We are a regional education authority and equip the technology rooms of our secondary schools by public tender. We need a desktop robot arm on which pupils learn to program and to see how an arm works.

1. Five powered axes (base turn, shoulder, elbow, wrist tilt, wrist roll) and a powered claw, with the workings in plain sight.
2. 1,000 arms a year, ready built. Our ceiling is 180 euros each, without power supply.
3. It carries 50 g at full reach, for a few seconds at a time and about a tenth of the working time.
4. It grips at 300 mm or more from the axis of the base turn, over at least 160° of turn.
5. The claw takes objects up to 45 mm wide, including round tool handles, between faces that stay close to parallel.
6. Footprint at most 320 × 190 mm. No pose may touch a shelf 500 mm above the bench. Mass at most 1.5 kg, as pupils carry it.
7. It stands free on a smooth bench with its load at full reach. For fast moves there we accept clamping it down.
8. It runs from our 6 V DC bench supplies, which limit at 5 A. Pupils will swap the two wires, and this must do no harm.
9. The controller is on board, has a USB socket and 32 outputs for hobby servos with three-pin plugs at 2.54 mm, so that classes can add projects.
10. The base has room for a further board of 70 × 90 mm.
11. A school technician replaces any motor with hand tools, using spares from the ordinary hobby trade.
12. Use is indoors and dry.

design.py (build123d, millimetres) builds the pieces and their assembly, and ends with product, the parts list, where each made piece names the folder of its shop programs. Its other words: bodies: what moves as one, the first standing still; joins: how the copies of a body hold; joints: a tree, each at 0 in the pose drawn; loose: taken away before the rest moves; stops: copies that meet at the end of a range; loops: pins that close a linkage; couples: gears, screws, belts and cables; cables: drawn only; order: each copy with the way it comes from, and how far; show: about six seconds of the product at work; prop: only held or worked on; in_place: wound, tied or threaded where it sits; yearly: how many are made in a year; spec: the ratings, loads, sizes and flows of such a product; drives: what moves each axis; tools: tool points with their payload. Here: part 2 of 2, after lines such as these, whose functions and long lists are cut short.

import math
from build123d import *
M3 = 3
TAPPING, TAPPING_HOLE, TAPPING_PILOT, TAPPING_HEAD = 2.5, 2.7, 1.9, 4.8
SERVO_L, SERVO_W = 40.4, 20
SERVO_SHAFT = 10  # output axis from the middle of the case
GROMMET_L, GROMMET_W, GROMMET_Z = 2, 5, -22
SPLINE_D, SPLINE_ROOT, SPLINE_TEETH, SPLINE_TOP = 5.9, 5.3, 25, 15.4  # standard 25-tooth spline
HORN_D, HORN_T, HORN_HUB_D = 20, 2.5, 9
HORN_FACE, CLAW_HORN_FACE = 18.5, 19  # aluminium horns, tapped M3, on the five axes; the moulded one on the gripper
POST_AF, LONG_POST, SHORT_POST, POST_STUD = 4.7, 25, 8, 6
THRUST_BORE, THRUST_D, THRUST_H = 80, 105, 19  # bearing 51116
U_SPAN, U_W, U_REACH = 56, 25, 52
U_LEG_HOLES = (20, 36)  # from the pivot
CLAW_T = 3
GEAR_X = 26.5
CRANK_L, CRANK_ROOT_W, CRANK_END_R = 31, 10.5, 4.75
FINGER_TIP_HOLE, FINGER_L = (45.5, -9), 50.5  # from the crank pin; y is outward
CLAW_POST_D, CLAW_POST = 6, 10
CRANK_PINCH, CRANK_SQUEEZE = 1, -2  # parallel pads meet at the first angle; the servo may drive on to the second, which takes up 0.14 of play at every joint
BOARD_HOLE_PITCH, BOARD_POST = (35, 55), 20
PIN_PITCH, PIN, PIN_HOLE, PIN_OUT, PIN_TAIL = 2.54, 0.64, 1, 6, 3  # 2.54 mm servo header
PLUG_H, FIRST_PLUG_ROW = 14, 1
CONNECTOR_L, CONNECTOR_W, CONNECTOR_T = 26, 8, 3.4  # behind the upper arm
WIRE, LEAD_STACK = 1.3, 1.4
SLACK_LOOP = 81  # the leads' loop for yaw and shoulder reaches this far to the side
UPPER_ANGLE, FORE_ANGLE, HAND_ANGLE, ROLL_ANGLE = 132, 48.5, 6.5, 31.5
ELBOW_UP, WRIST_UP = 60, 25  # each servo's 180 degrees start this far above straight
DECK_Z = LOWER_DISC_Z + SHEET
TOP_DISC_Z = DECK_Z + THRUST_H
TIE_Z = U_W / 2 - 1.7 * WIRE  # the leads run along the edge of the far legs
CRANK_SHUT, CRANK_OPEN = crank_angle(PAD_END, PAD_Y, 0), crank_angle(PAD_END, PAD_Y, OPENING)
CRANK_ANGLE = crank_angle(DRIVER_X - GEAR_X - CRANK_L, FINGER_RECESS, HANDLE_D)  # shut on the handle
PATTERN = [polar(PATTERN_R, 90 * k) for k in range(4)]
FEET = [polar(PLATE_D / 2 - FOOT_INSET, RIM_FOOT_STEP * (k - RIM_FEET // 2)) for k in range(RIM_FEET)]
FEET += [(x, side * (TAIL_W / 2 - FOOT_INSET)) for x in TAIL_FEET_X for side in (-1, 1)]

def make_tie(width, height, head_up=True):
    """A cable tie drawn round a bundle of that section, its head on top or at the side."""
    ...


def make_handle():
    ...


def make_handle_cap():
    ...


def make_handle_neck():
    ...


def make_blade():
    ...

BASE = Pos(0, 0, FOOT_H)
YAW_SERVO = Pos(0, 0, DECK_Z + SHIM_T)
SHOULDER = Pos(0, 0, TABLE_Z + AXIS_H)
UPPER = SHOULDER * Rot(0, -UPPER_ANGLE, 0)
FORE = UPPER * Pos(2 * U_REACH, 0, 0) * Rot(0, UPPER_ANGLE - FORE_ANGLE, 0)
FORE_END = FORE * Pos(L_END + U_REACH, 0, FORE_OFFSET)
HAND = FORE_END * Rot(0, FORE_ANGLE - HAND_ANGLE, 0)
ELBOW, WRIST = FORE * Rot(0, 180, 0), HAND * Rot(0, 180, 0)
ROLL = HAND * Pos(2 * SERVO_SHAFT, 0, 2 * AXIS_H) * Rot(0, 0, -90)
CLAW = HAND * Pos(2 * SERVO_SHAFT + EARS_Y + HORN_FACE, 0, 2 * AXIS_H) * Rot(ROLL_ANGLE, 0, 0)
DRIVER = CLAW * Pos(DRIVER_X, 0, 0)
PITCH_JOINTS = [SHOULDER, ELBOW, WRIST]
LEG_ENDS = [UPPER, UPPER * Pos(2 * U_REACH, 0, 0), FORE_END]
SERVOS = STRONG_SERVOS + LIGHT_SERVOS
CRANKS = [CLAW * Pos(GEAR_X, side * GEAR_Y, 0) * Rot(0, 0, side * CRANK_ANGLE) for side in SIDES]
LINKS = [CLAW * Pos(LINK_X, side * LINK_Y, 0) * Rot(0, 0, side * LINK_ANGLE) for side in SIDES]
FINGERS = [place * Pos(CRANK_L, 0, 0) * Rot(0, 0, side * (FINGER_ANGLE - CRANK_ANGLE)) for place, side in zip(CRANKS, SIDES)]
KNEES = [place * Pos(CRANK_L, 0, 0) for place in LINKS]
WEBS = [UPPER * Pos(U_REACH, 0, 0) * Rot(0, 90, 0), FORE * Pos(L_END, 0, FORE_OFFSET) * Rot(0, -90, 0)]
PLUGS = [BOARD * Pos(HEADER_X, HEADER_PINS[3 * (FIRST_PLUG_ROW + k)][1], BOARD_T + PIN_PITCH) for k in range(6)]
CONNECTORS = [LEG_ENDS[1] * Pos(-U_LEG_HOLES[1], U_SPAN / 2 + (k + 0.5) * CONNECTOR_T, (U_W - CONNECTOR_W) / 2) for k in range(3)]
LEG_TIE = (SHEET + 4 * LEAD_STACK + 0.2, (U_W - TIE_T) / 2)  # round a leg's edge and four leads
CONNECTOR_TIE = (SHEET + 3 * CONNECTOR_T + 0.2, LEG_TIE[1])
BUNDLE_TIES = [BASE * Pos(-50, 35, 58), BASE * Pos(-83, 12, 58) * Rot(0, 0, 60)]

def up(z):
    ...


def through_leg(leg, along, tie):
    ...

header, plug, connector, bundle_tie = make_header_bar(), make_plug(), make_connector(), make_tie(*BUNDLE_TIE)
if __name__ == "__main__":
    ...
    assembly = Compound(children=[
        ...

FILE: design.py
        through_leg(UPPER, U_LEG_HOLES[1], LEG_TIE) * make_tie(*LEG_TIE, head_up=False),  # Upper arm tie-1
        through_leg(LEG_ENDS[1], -U_LEG_HOLES[1], CONNECTOR_TIE) * make_tie(*CONNECTOR_TIE),  # Connector tie-1
        through_leg(FORE_END, -U_LEG_HOLES[1], LEG_TIE) * make_tie(*LEG_TIE),  # Forearm tie-1
        *[place * bundle_tie for place in BUNDLE_TIES],  # Bundle tie

        DRIVER * make_handle(),  # Screwdriver handle-1
        DRIVER * make_handle_cap(),  # Screwdriver cap-1
        DRIVER * make_handle_neck(),  # Screwdriver neck-1
        DRIVER * make_blade(),  # Screwdriver blade-1
    ])


# ======== The product
def named(piece, *numbers):
    return [f"{piece}-{n}" for n in numbers]


def run(piece, first, last):
    return named(piece, *range(first, last + 1))


def point(place, at=(0, 0, 0)):
    return [round(v, 3) for v in (place * Pos(*at)).position]


def way(place, along):
    return [round(v, 5) for v in ((place * Pos(*along)).position - place.position)]


def hinge(name, on, moves, place, axis, **more):
    return {"name": name, "type": "hinge", "on": on, "moves": moves, "at": point(place), "axis": way(place, axis), **more}


def put(copies, place=BASE, side=(0, 0, 1), travel=30):
    return {"put": [copies] if isinstance(copies, str) else copies, "from": way(place, side), "travel": travel}


def level_hand(upper, fore):
    """The pitch joints' values at those elevations of upper arm and forearm."""
    shoulder = UPPER_ANGLE - upper
    return {"shoulder": shoulder, "elbow": FORE_ANGLE - fore - shoulder, "wrist pitch": HAND_ANGLE - FORE_ANGLE + fore}


def thread(start, end, male=False, at=(0, 0)):
    at = [round(v, 3) for v in at]
    return {"male": male, "d": M3, "pitch": 0.5, "from": [*at, start], "to": [*at, end]}


X, Y, Z, BACK, NEAR, BELOW = (1, 0, 0), (0, 1, 0), (0, 0, 1), (-1, 0, 0), (0, -1, 0), (0, 0, -1)
CASES = run("Strong servo", 1, 4) + run("Light servo", 1, 2)
SHAFTS = run("Strong output", 1, 4) + run("Light output", 1, 2)
HORNS = run("Horn", 1, 5) + ["Claw horn-1"]


def four(piece, n):
    return run(piece, 4 * n - 3, 4 * n)


def moving_half(n):
    return [SHAFTS[n - 1], HORNS[n - 1], f"Centre screw-{n}"]


def bolted_servo(n):
    return [CASES[n - 1]] + four("Eyelet", n) + four("Ear screw", n) + four("Ear nut", n)


def pivot_pin(n):
    return [f"Pivot inner ring-{n}", f"Pivot screw-{n}", f"Pivot standoff-{n}"]


def horn_steps(n):
    return [put(HORNS[n - 1], SERVOS[n - 1], Z, 10), put(f"Centre screw-{n}", SERVOS[n - 1], Z, 10)]


def servo_group(n):
    return {"group": f"servo {n}", "steps": [put([CASES[n - 1], SHAFTS[n - 1]]), put(four("Eyelet", n), SERVOS[n - 1], Z, 10), *horn_steps(n)]}


def bolt_steps(piece, first, last, place):
    return [put(run(f"{piece} screw", first, last), place, Z, 10), put(run(f"{piece} nut", first, last), place, BELOW, 6)]


def cradle_group(n):
    """The pivot's standoff is clinched into the bare cradle, from inside, over an anvil."""
    return {"group": f"cradle {n}", "steps": [put(f"Cradle-{n}"), put(f"Pivot standoff-{n}", PITCH_JOINTS[n - 1], Y, 10)]}


def fork_group(n):
    """The bearing is pressed by its flange into the loose bracket, with an anvil behind the leg."""
    return {"group": f"fork {n}", "steps": [put(f"Long U-{n}"), put([f"Pivot outer ring-{n}", f"Pivot inner ring-{n}"], PITCH_JOINTS[n - 1], NEAR, 10)]}


def cradle_steps(n, joint):
    """Servo n, with its horn, drops between the tabs of its cradle and is bolted there."""
    return [servo_group(n), put(f"@servo {n}", joint, Z), *bolt_steps("Ear", 4 * n - 3, 4 * n, SERVOS[n - 1])]


def pivot_steps(n):
    """With the fork in place: the pivot screw finds the axis on one side, then the horn screws go in on the other."""
    joint = PITCH_JOINTS[n - 1]
    return [put(f"Pivot screw-{n}", joint, NEAR, 15), put(four("Horn screw", n), joint, Y, 10)]


def via(body, place, at, heading, across=None, pitch=WIRE):
    """A point on a flat three-core lead; unless told otherwise it lies flat against the arm's side."""
    across = Vector(across) if across else Vector(Y).cross(Vector(heading))
    return body, Vector(point(place, at)), Vector(way(place, heading)).normalized(), Vector(way(place, across)).normalized() * pitch


def lead(colours, *stops):
    """Ground, supply and signal side by side, in the order of the last plug's pins."""
    sides = [stops[-1][3]]
    for stop in stops[-2::-1]:
        sides.insert(0, stop[3] if stop[3].dot(sides[0]) >= 0 else -stop[3])
    return [{"d": WIRE, "finish": f"{colour} plastic",
             "through": [[body, [round(v, 3) for v in at + side * core], way(BASE, heading)] for (body, at, heading, _), side in zip(stops, sides)]}
            for core, colour in zip((-1, 0, 1), colours)]


def from_servo(n, body):
    return via(body, SERVOS[n - 1], (SERVO_L / 2 - SERVO_SHAFT + GROMMET_L, 0, GROMMET_Z), X, Y)


def into_plug(k):
    return via("base", PLUGS[k], (0, 0, PLUG_H), BELOW, BACK, PIN_PITCH)


def at_connector(k, end):
    """end: 1 for the servo's plug, -1 for its extension's socket. Ground meets ground, and pulse meets pulse."""
    return via("upper arm", CONNECTORS[k], (end * CONNECTOR_L / 2, 0, 0), BACK, BELOW, PIN_PITCH)


def layer(k):
    """y of lead k on a far leg."""
    return U_SPAN / 2 + (k + 0.6) * LEAD_STACK


def down_the_forearm(k):
    """Through the forearm's tie, round the outside of the elbow and into an extension's socket."""
    return [via("forearm", FORE_END, (-U_LEG_HOLES[1] + 4, layer(k), TIE_Z), BACK), via("forearm", FORE_END, (-U_LEG_HOLES[1] - 4, layer(k), TIE_Z), BACK),
            via("forearm", FORE, (30, layer(k) + 6, 9), (-1, 0.1, 0)), via("upper arm", LEG_ENDS[1], (-8, layer(k) + 5, 11), (-1, -0.2, -0.2), Z),
            at_connector(k, 1)]


def to_controller(k, sag):
    """Lead k of the five that leave the turntable: through both bundle ties, hanging by sag between them, and into its plug."""
    out = (k - 2) * LEAD_STACK
    return [via("base", BUNDLE_TIES[0], (2.5, out, 0), BACK), via("base", BUNDLE_TIES[0], (-2.5, out, 0), BACK),
            via("base", BASE, (-69 - out, 30 + out, 57 - sag), (-0.8, -0.6, 0), Z),
            via("base", BUNDLE_TIES[1], (2.5, out, 0), BACK), via("base", BUNDLE_TIES[1], (-2.5, out, 0), BACK),
            via("base", PLUGS[k + 1], (-1, 2, PLUG_H + 8), (0.1, -0.45, -1), X), into_plug(k + 1)]


def down_the_upper_arm(k):
    """Through the upper arm's tie and into the slack for yaw and shoulder."""
    inward = k * LEAD_STACK  # in a loop behind the shoulder
    return [via("upper arm", UPPER, (U_LEG_HOLES[1] + 3, layer(k), TIE_Z), BACK), via("upper arm", UPPER, (U_LEG_HOLES[1] - 3, layer(k), TIE_Z), BACK),
            via("turntable", SHOULDER, (-8 - inward, 56, -2), (0.1, 1, -0.3), Z), via("turntable", SHOULDER, (-22, SLACK_LOOP - inward, -7), BACK, Z),
            via("base", BASE, (-36 + inward, 47, 58), (-0.1, -1, 0), Z)]


SERVO_COLOURS, EXTENSION_COLOURS = ("#5a2e1c", "#c8302a", "#e8902a"), ("black", "#c8302a", "white")
CABLES = [
    *lead(SERVO_COLOURS, from_servo(1, "base"), via("base", BASE, (31, -16, 10), (0.3, -1, 0.1), X), via("base", BASE, (27, -44, 15), (-1, -0.5, 0), Z),
          via("base", BASE, (-22, -46, 16), (-1, 0.25, 0), Z), via("base", BASE, (-36, -26, 16), (-0.5, 1, 0), Z), via("base", BASE, (-54, 1, 14), (-0.6, 1, 0.1), Z),
          via("base", BASE, (-66, 12, 21), (-0.7, -0.3, 0.7), (1, 0, 1)), via("base", BASE, (-66, -13, 20), (0, -1, 0), X), via("base", BASE, (-75, -25, 26), (-0.7, -0.3, 0.8), (1, -1, 0.5)),
          via("base", PLUGS[0], (0.5, -9.5, PLUG_H), (-0.2, 0, 1), X), via("base", PLUGS[0], (0, -4.7, PLUG_H + 5.5), Y, X), into_plug(0)),
    *lead(SERVO_COLOURS, from_servo(2, "turntable"), via("turntable", SHOULDER, (21, -11, 9), (0, 0.5, 1), (1, 1, -0.5)), via("turntable", SHOULDER, (13, 1, 19), (-1, 0.7, 0.5), Y),
          via("turntable", SHOULDER, (-12, 12, 25), (-1, 0.3, -0.1), Y), via("turntable", SHOULDER, (-34, 20, 14), (-0.5, 0.5, -0.7), Y), via("turntable", SHOULDER, (-39, 29, -1), (-0.5, 0.4, -0.8)),
          *to_controller(0, 0)),
    *lead(SERVO_COLOURS, from_servo(3, "forearm"), via("forearm", FORE, (-22, -5, 0), Y, Z),
          via("upper arm", LEG_ENDS[1], (-26, 19, 20), (-1, 0.8, -0.1), (-0.4, -0.4, 1)), via("upper arm", LEG_ENDS[1], (-53, 37, 16), (-1, 0.1, -0.5)),  # across the back of the upper arm
          *down_the_upper_arm(3), *to_controller(1, 3)),
    *lead(SERVO_COLOURS, from_servo(4, "wrist"), via("wrist", HAND, (-27, -7, 6), (-0.5, 0.7, 0.7), (1, 0, 0.7)), via("wrist", HAND, (-27, 9, 16), Y, X),
          via("forearm", FORE_END, (-16, 25, 20), (-0.5, 0.7, -0.6)), *down_the_forearm(0)),
    *lead(SERVO_COLOURS, from_servo(5, "wrist"), via("wrist", HAND, (4, 37, 20), (-0.1, 0.8, -0.6), (-0.3, 0.5, 0.8)), via("wrist", HAND, (-6, 46, 2), (-0.8, -0.2, -0.6)), *down_the_forearm(1)),
    *lead(SERVO_COLOURS, from_servo(6, "claw"), via("claw", CLAW, (GEAR_X - 2, 16, -29), (-0.3, 0.6, 0.8), X), via("wrist", HAND, (44, 26, 33), (-1, 0, 0), Y),
          via("wrist", HAND, (22, 53, 14), (-0.7, 0.5, -0.7)), via("wrist", HAND, (-6, 51, -2), (-0.9, -0.4, -0.3)), *down_the_forearm(2)),
    *[core for k in range(3) for core in lead(EXTENSION_COLOURS, at_connector(k, -1), *down_the_upper_arm(k), *to_controller(4 - k, 24 - 4 * k))],
]

STRONG_STALL, LIGHT_STALL = 1.27, 0.49
STRONG = f"hobby servo standard 55 g, metal gears, 6 V, 2.5 A, {STRONG_STALL} N m"
LIGHT = f"hobby servo standard 40 g, plastic gears, 6 V, 1 A, {LIGHT_STALL} N m"
STALL = {**dict.fromkeys(("yaw", "shoulder", "elbow", "wrist pitch"), STRONG_STALL), **dict.fromkeys(("wrist roll", "gripper"), LIGHT_STALL)}
THRUST = "open thrust ball bearing 80 x 105 x 19, type 51116"
PIVOT_BEARING = "flanged ball bearing F693ZZ, 3 x 8 x 4"
SCREWDRIVER = "precision screwdriver with swivel cap"
BLACK_SHEET = {"material": "aluminium 5052-H32", "finish": "#1c1c1e anodised"}
BRIGHT_SHEET = {"material": "aluminium 5052-H32", "finish": "aluminium"}
BRASS = {"material": "brass", "finish": "brass"}
RACE = {"bought": THRUST, "material": "bearing steel 100Cr6", "finish": "ground steel"}
TIE = {"bought": "cable tie 2.5 x 100, nylon, 80 N", "material": "pa66", "finish": "white plastic", "grams": 0.2, "flexible": True}
LIFTED, LOWERED = level_hand(115, 25), level_hand(96, -22)
FLANGED_SCREW = {"bought": "flanged pan head screw M3 x 8, cross recess", "material": "steel", "finish": "nickel steel", "grams": 0.85,
                 "threads": [thread(0, -8, male=True)]}
SPLINE_THREAD = [thread(SPLINE_TOP, SPLINE_TOP - 6)]


def steel(standard):
    return {"bought": standard, "finish": "nickel steel"}


def wafer_head(length, grams):
    return {**steel(f"wafer head screw M3 x {length}, head 6 x 1, cross recess"), "material": "steel", "grams": grams, "threads": [thread(0, -length, male=True)]}


product = {
    "name": "6-DOF aluminium servo arm with turntable, claw and 32-channel controller",
    "yearly": 1000,
    "pieces": {
        "Base plate": {"folder": "base_plate", "material": "acrylic", "finish": "glossy black plastic"},
        "Lower disc": {"folder": "lower_disc", **BLACK_SHEET},
        "Top disc": {"folder": "top_disc", **BLACK_SHEET},
        "Servo shim": {"folder": "servo_shim", **BRIGHT_SHEET},
        "Steel weight": {"folder": "steel_weight", "material": "steel S235JR", "finish": "zinc steel"},
        "Cradle": {"folder": "cradle", **BLACK_SHEET},
        "Long U": {"folder": "long_u", **BLACK_SHEET},
        "L bracket": {"folder": "l_bracket", **BLACK_SHEET},
        "Claw frame": {"folder": "claw_frame", **BRIGHT_SHEET},
        "Claw mount": {"folder": "claw_mount", **BRIGHT_SHEET},
        "Drive crank": {"folder": "drive_crank", **BRIGHT_SHEET},
        "Idler crank": {"folder": "idler_crank", **BRIGHT_SHEET},
        "Link": {"folder": "link", **BRIGHT_SHEET},
        "Finger": {"folder": "finger", **BRIGHT_SHEET},
        "Pivot spacer": {"folder": "pivot_spacer", "material": "acetal (POM)", "finish": "white plastic"},
        "Controller": {"folder": "controller", "material": "FR4", "finish": "blue"},
        "Strong servo": {"bought": STRONG, "material": "pa6, glass-filled", "finish": "black plastic", "grams": 53.8},
        "Strong output": {"bought": STRONG, **BRASS, "grams": 1.2, "threads": SPLINE_THREAD},
        "Light servo": {"bought": LIGHT, "material": "pa6, glass-filled", "finish": "black plastic", "grams": 39.7},
        "Light output": {"bought": LIGHT, "material": "pom", "finish": "black plastic", "grams": 0.3, "threads": SPLINE_THREAD},
        # Four M3 screws at 0.3 N m clamp 500 N each, and carry 2.8 N m by friction: twice the servo's stall
        "Horn": {"bought": "aluminium disc servo horn 20 mm, 25 teeth, four M3 holes", "material": "aluminium 6061-T6", "finish": "#1c1c1e anodised", "grams": 2.2,
                 "threads": [thread(HORN_FACE, HORN_FACE - HORN_T, at=at) for at in PATTERN]},
        "Claw horn": {"bought": "round servo horn 20 mm, 25 teeth", "material": "pa6, glass-filled", "finish": "black plastic", "grams": 1.1},
        "Eyelet": {"bought": "servo mounting eyelet 4.4 x 2.5, bore 3.1, rim 6, brass", **BRASS, "grams": 0.2},
        "Lower race": {**RACE, "grams": 139},
        "Ball cage": {**RACE, "grams": 133},
        "Upper race": {**RACE, "grams": 148},
        "Pivot outer ring": {"bought": PIVOT_BEARING, "material": "bearing steel 100Cr6", "finish": "ground steel", "grams": 0.7},
        "Pivot inner ring": {"bought": PIVOT_BEARING, "material": "bearing steel 100Cr6", "finish": "ground steel", "grams": 0.25},
        "Long post": {"bought": "slim brass standoff M3 x 25 + 6, 4.7 across flats", **BRASS, "grams": 4,
                      "threads": [thread(0, POST_STUD), thread(LONG_POST, LONG_POST + POST_STUD, male=True)]},
        "Board post": {"bought": "slim brass standoff M3 x 20, 4.7 across flats", **BRASS, "grams": 2.2,
                       "threads": [thread(0, BOARD_POST / 2), thread(BOARD_POST, BOARD_POST / 2)]},
        "Short post": {"bought": "slim brass standoff M3 x 8, 4.7 across flats", **BRASS, "grams": 0.9, "threads": [thread(0, SHORT_POST)]},
        "Claw post": {"bought": "aluminium round spacer M3 x 10, threaded, outside 6", "material": "aluminium", "finish": "aluminium", "grams": 0.61, "threads": [thread(0, CLAW_POST)]},
        "Pivot standoff": {"bought": "STANDOFF M3x3", "finish": "zinc steel"},
        "Nylon washer": {"bought": "nylon washer 3.2 x 6 x 0.5", "material": "pa66", "finish": "white plastic", "grams": 0.01},
        "Foot": {"bought": "FOOT 10x3", "finish": "white rubber"},
        "Centre screw": wafer_head(6, 0.45),
        "Weight screw": wafer_head(16, 0.95),
        **{name: wafer_head(8, 0.55) for name in ("Base screw", "Web screw", "Yaw horn screw")},
        **{name: steel("ISO7045 M3x6") for name in ("Horn screw", "Rim screw", "Floor screw", "Post screw", "Board screw")},
        "Pivot screw": steel("ISO7045 M3x8"),
        **{name: FLANGED_SCREW for name in ("Ear screw", "Cradle screw", "Claw servo screw")},
        **{name: steel("ISO7045 M3x10") for name in ("Mount screw", "Tip screw")},
        "Crank pin": steel("ISO7045 M3x16"),
        "Link pin": steel("ISO7045 M3x20"),
        "Crank screw": {**steel("countersunk tapping screw 2.5 x 6, cross recess"), "material": "steel", "grams": 0.25,
                        "threads": [{"male": True, "d": TAPPING, "pitch": -0.9, "from": [0, 0, -1.2], "to": [0, 0, -6]}]},
        **{name: steel("ISO4032 M3") for name in ("Ear nut", "Web nut", "Cradle nut", "Mount nut", "Tip nut", "Weight nut")},
        "Floor nut": steel("ISO4035 M3"),
        "Lock nut": steel("ISO10511 M3"),
        "Servo header": {"bought": "pin header 3x16, 2.54 mm pitch, straight, 3 A a pin", "material": "brass pins in pa66", "finish": "black plastic", "grams": 3},
        "Plug": {"bought": "servo plug, 3 pins, 2.54 mm pitch, 3 A", "material": "pa66", "finish": "black plastic", "grams": 0.4},
        "Extension connector": {"bought": "servo extension socket with the servo's plug, 3 pins, keyed, 3 A", "material": "pa66", "finish": "black plastic", "grams": 0.9},
        **{name: TIE for name in ("Upper arm tie", "Connector tie", "Forearm tie", "Bundle tie")},
        "Screwdriver handle": {"bought": SCREWDRIVER, "material": "PP", "finish": "#e8b800 plastic", "grams": 12, "prop": True},
        "Screwdriver cap": {"bought": SCREWDRIVER, "material": "PP", "finish": "black plastic", "grams": 0.5, "prop": True},
        "Screwdriver neck": {"bought": SCREWDRIVER, "material": "PP", "finish": "black plastic", "grams": 1, "prop": True},
        "Screwdriver blade": {"bought": SCREWDRIVER, "material": "steel", "finish": "chrome", "grams": 7, "prop": True},
    },
    "bodies": {
        "base": ["Base plate-1"],
        "ball cage": ["Ball cage-1"],
        "turntable": ["Top disc-1", "Upper race-1", "Cradle-1", *run("Short post", 5, 8), *run("Rim screw", 1, 4), *run("Yaw horn screw", 1, 4),
                      *run("Cradle screw", 1, 2), *run("Cradle nut", 1, 2), *moving_half(1), *bolted_servo(2), *pivot_pin(1)],
        "upper arm": [*run("Long U", 1, 2), *four("Web screw", 1), *four("Web nut", 1), *run("Pivot outer ring", 1, 2), *run("Horn screw", 1, 8),
                      *moving_half(2), *moving_half(3), *run("Extension connector", 1, 3), "Connector tie-1", "Upper arm tie-1"],
        "forearm": ["Cradle-2", "L bracket-1", "Long U-3", *four("Web screw", 2), *four("Web nut", 2), *run("Floor screw", 1, 2), *run("Floor nut", 1, 2),
                    *bolted_servo(3), *pivot_pin(2), "Pivot outer ring-3", *run("Horn screw", 9, 12), *moving_half(4), "Forearm tie-1"],
        "wrist": [*run("Cradle", 3, 4), *run("Floor screw", 3, 6), *run("Floor nut", 3, 6), *bolted_servo(4), *pivot_pin(3), *bolted_servo(5)],
        "claw": ["Claw frame-1", *run("Claw mount", 1, 2), *run("Mount screw", 1, 2), *run("Mount nut", 1, 2), *run("Horn screw", 13, 14), *moving_half(5),
                 CASES[5], *run("Claw post", 1, 4), *run("Post screw", 1, 4), *run("Claw servo screw", 1, 4), *run("Pivot spacer", 1, 3), "Crank pin-3", *run("Link pin", 3, 4),
                 *named("Lock nut", 3, 6, 7), *run("Nylon washer", 7, 8)],
        "drive crank": ["Drive crank-1", *run("Crank screw", 1, 2), *moving_half(6)],
        "idler crank": ["Idler crank-1"],
        **{f"finger {n}": [*run("Finger", 2 * n - 1, 2 * n), f"Tip screw-{n}", f"Tip nut-{n}", f"Crank pin-{n}", f"Link pin-{n}", *named("Lock nut", n, n + 3),
                           *named("Nylon washer", n, n + 2, n + 4)] for n in (1, 2)},
        **{f"link {n}": [f"Link-{n}"] for n in (1, 2, 3, 4)},
        "screwdriver": [f"Screwdriver {part}-1" for part in ("handle", "cap", "neck", "blade")],
    },
    "joins": [
        ["Lower race-1", "Lower disc-1", "rests"],
        *[[f"Pivot outer ring-{n}", f"Long U-{n}", "press"] for n in (1, 2, 3)],
        *[[f"Pivot standoff-{n}", f"Cradle-{n}", "press"] for n in (1, 2, 3)],
        *[[eyelet, CASES[n - 1], "press"] for n in range(1, 6) for eyelet in four("Eyelet", n)],
        *[[foot, "Base plate-1", "glue"] for foot in run("Foot", 1, len(FEET))],
        *[[header, "Controller-1", "solder"] for header in run("Servo header", 1, 2)],
        *[[plug, "Servo header-1", "press"] for plug in run("Plug", 1, 6)],  # held by their spring contacts, and pulled off by hand
        ["Upper arm tie-1", "Long U-1", "tie"], ["Connector tie-1", "Long U-2", "tie"], ["Forearm tie-1", "Long U-3", "tie"],
        *[["Connector tie-1", connector, "tie"] for connector in run("Extension connector", 1, 3)],
    ],
    "joints": [
        hinge("yaw", "base", "turntable", up(TOP_DISC_Z), Z, range=[-90, 90]),
        hinge("thrust balls", "base", "ball cage", up(DECK_Z + THRUST_H / 2), Z),
        hinge("shoulder", "turntable", "upper arm", SHOULDER, Y, range=[UPPER_ANGLE - 180, UPPER_ANGLE]),
        hinge("elbow", "upper arm", "forearm", FORE, Y, range=[FORE_ANGLE - UPPER_ANGLE - ELBOW_UP, FORE_ANGLE - UPPER_ANGLE - ELBOW_UP + 180]),
        hinge("wrist pitch", "forearm", "wrist", HAND, Y, range=[HAND_ANGLE - FORE_ANGLE - WRIST_UP, HAND_ANGLE - FORE_ANGLE - WRIST_UP + 180]),
        hinge("wrist roll", "wrist", "claw", CLAW, X, range=[-90 - ROLL_ANGLE, 90 - ROLL_ANGLE]),
        hinge("gripper", "claw", "drive crank", CRANKS[0], BELOW, range=[CRANK_SQUEEZE - CRANK_ANGLE, CRANK_OPEN - CRANK_ANGLE]),
        hinge("idler", "claw", "idler crank", CRANKS[1], Z),
        hinge("crank pin 1", "drive crank", "finger 1", FINGERS[0], Z),
        hinge("crank pin 2", "idler crank", "finger 2", FINGERS[1], Z),
        *[hinge(f"link pin {n}", "claw", f"link {n}", LINKS[(n - 1) // 2], Z) for n in (1, 2, 3, 4)],
        {"name": "load", "type": "slide", "on": "claw", "moves": "screwdriver", "at": point(DRIVER), "axis": way(CLAW, Z), "range": [0, 180], "loose": True},
    ],
    "loops": [{"between": [f"link {n}", f"finger {(n + 1) // 2}"], "at": point(KNEES[(n - 1) // 2]), "axis": way(CLAW, Z)} for n in (1, 2, 3, 4)],
    "couples": [{"follows": "idler", "drive": "gripper", "ratio": 1, "between": ["Idler crank-1", "Drive crank-1"]}],
    # Unloaded, the fingers' tips meet here; the last 5 degrees of the gripper's range only take up the pivots' play and build the grip
    "stops": [{"joint": "gripper", "at": CRANK_SHUT - CRANK_ANGLE, "between": ["Finger-1", "Finger-3"]}],

    # Peak is the servo's stall torque at 6 V; a third of it is borne steadily: 20 g in a level claw 230 mm out, or 50 g in a hanging one 130 mm out.
    # With 50 g at full reach the shoulder bears 0.97 N m and the elbow 0.51. That takes the full 6 V, and is for a few seconds and a sixth of the time at most.
    # Speed is the servo's own. Standing free, the loaded arm at full reach is ramped at 120 degrees/s2 at most; for more, the plate is clamped to the bench.
    "drives": [{"joint": joint, "by": [CASES[k], SHAFTS[k]], "rated": round(stall / 3, 2), "peak": stall, "speed": 300}
               for k, (joint, stall) in enumerate(STALL.items())],
    "tools": [{"on": "Claw frame-1", "at": point(CLAW, (GEAR_X + CRANK_L + FINGER_TIP_HOLE[0], 0, CLAW_T / 2)), "payload_kg": 0.05}],
    # Servo rail: 6 V (7.2 at most) from the user's current-limited supply at terminal J1, 3.6 A with the load at full reach, 12 A with all six servos stalled. Q1 blocks a reversed supply;
    # behind it a plane feeds the resettable fuses F1 to F6, one for each servo (0.9 A for the strong ones, 0.4 A for wrist roll and gripper),
    # and F7 and F8, 2.6 A each, for the spare channels.
    # Logic rail: 3.3 V, 50 mA, from regulator U2, fed by J1's third pole through series diode D1, which blocks a reversed supply, or by USB.
    # Both data lines of USB socket J2 pass the TVS array U3, then 22 ohms each, on their way to processor U1
    # Each servo has its own driver and potentiometer and takes ground, 6 V and, through 1 kilohm, one pulse output of U1 by a three-core lead (2.5 A at stall) from header J3:
    # channel 2 yaw, 3 shoulder, 4 elbow, and through extensions 5 gripper, 6 wrist roll, 7 wrist pitch.
    # The controller's program ramps every start, wakes the servos one by one with the shoulder last, and folds an arm left level for 10 s.
    # The arm has no brake, sensor or stop button: switching off the supply stops it.
    "cables": CABLES,
    # Each servo is centred before its horn goes on. Screws in metal take threadlocker and the claw's pivots grease; neither is a step here
    "order": [
        put("Base plate-1"),
        put(run("Foot", 1, len(FEET)), side=BELOW, travel=10),
        put(run("Long post", 1, 4) + run("Board post", 1, 4)),
        put(run("Base screw", 1, 8), side=BELOW, travel=10),
        put(run("Steel weight", 1, 2)),
        put(run("Weight screw", 1, 4), side=BELOW, travel=20),
        put(run("Weight nut", 1, 4), travel=10),
        servo_group(1),
        {"group": "deck", "steps": [put("Lower disc-1"), put("Servo shim-1", travel=10), put("@servo 1", travel=40), *bolt_steps("Ear", 1, 4, YAW_SERVO)]},
        put("@deck", travel=40),
        put(run("Short post", 1, 4), travel=10),
        put(["Lower race-1", "Ball cage-1", "Upper race-1"]),
        cradle_group(1),
        {"group": "table", "steps": [put("Top disc-1"), put(run("Short post", 5, 8), side=BELOW, travel=10), put(run("Rim screw", 1, 4), travel=10),
                                     put("@cradle 1"), *bolt_steps("Cradle", 1, 2, BASE)]},
        put("@table"),
        put(run("Yaw horn screw", 1, 4)),
        *cradle_steps(2, SHOULDER),
        fork_group(1),
        fork_group(2),
        {"group": "upper arm", "steps": [put("@fork 1"), put("@fork 2", UPPER, X), *bolt_steps("Web", 1, 4, WEBS[0])]},
        put("@upper arm", UPPER, X, 60),
        *pivot_steps(1),
        fork_group(3),
        cradle_group(2),
        {"group": "forearm", "steps": [put("@fork 3"), put("L bracket-1", FORE, BACK), *bolt_steps("Web", 5, 8, WEBS[1]),
                                       put("@cradle 2", FORE, BACK, 60), *bolt_steps("Floor", 1, 2, FORE), *cradle_steps(3, ELBOW)]},
        put("@forearm", FORE, Z, 60),
        *pivot_steps(2),
        cradle_group(3),
        {"group": "wrist", "steps": [put("@cradle 3"), put("Cradle-4", HAND, Z), *bolt_steps("Floor", 3, 6, HAND),
                                     *cradle_steps(4, WRIST), *cradle_steps(5, ROLL)]},
        put("@wrist", FORE, X, 60),
        *pivot_steps(3),
        put(run("Claw mount", 1, 2), CLAW, X, 15),
        put(run("Horn screw", 13, 14), CLAW, X, 15),
        {"group": "claw", "steps": [
            put("Claw frame-1"), put(run("Claw post", 1, 4), CLAW, BELOW, 10), put(run("Post screw", 1, 4), CLAW, Z, 10),
            # The horn goes through the frame's pilot and centres the servo before its screws are tightened
            put([CASES[5], SHAFTS[5]], CLAW, BELOW), *horn_steps(6), put(run("Claw servo screw", 1, 4), CLAW, BELOW, 40),
            put("Drive crank-1", CLAW, Z, 10), put(run("Crank screw", 1, 2), CLAW, Z, 10),
            put(run("Pivot spacer", 1, 3), CLAW, Z, 10), put("Idler crank-1", CLAW, Z, 10), put("Crank pin-3", CLAW, Z, 20), put("Lock nut-3", CLAW, BELOW, 10),
            *[step for n in (1, 2) for step in (
                {"group": f"finger {n}", "steps": [put(f"Finger-{2 * n - 1}"), put(f"Finger-{2 * n}", CLAW, Z, 10), *bolt_steps("Tip", n, n, CLAW)]},
                put(f"@finger {n}", CLAW, BELOW, 20))],
            put(run("Nylon washer", 1, 2), CLAW, X, 15), put(run("Crank pin", 1, 2), CLAW, Z, 20), put(run("Lock nut", 1, 2), CLAW, BELOW, 10),
            put(run("Nylon washer", 3, 4), CLAW, Z, 10), put(named("Link", 2, 4), CLAW, Z, 10), put(run("Link pin", 1, 4), CLAW, Z, 25),
            put(run("Nylon washer", 5, 8), CLAW, BELOW, 15), put(named("Link", 1, 3), CLAW, BELOW, 15), put(run("Lock nut", 4, 7), CLAW, BELOW, 10)]},
        put("@claw", CLAW, X),
        *bolt_steps("Mount", 1, 2, CLAW),
        {"group": "controller", "steps": [put("Controller-1"), put(run("Servo header", 1, 2), travel=10)]},
        put("@controller"),
        put(run("Board screw", 1, 4), travel=20),
        *[put(plug, travel=10) for plug in run("Plug", 1, 6)],
        *[put(connector, side=Y, travel=15) for connector in run("Extension connector", 1, 3)],
        {"put": ["Connector tie-1", "Upper arm tie-1", "Forearm tie-1", *run("Bundle tie", 1, 2)], "in_place": "tied"},
        put([f"Screwdriver {part}-1" for part in ("handle", "cap", "neck", "blade")], CLAW, Z, 180),
    ],
    "show": [
        {"move": {"yaw": -50, **LIFTED, "wrist roll": -ROLL_ANGLE}, "seconds": 1.2},
        {"move": LOWERED, "seconds": 0.7},
        {"move": {"gripper": 50}, "seconds": 0.5},
        {"move": {"gripper": 0}, "seconds": 0.5},
        {"move": {"shoulder": 35, "elbow": -50, "wrist pitch": 5}, "seconds": 0.8},
        {"move": {"yaw": 50, **LIFTED}, "seconds": 1},
        {"move": LOWERED, "seconds": 0.6},
        {"move": {"yaw": 0, "shoulder": 0, "elbow": 0, "wrist pitch": 0, "wrist roll": 0}, "seconds": 1.2},
    ],
    "spec": {"grams": 1450, "volts": 6, "loads": [{"joint": joint, "newton_metres": stall} for joint, stall in STALL.items()]},
}
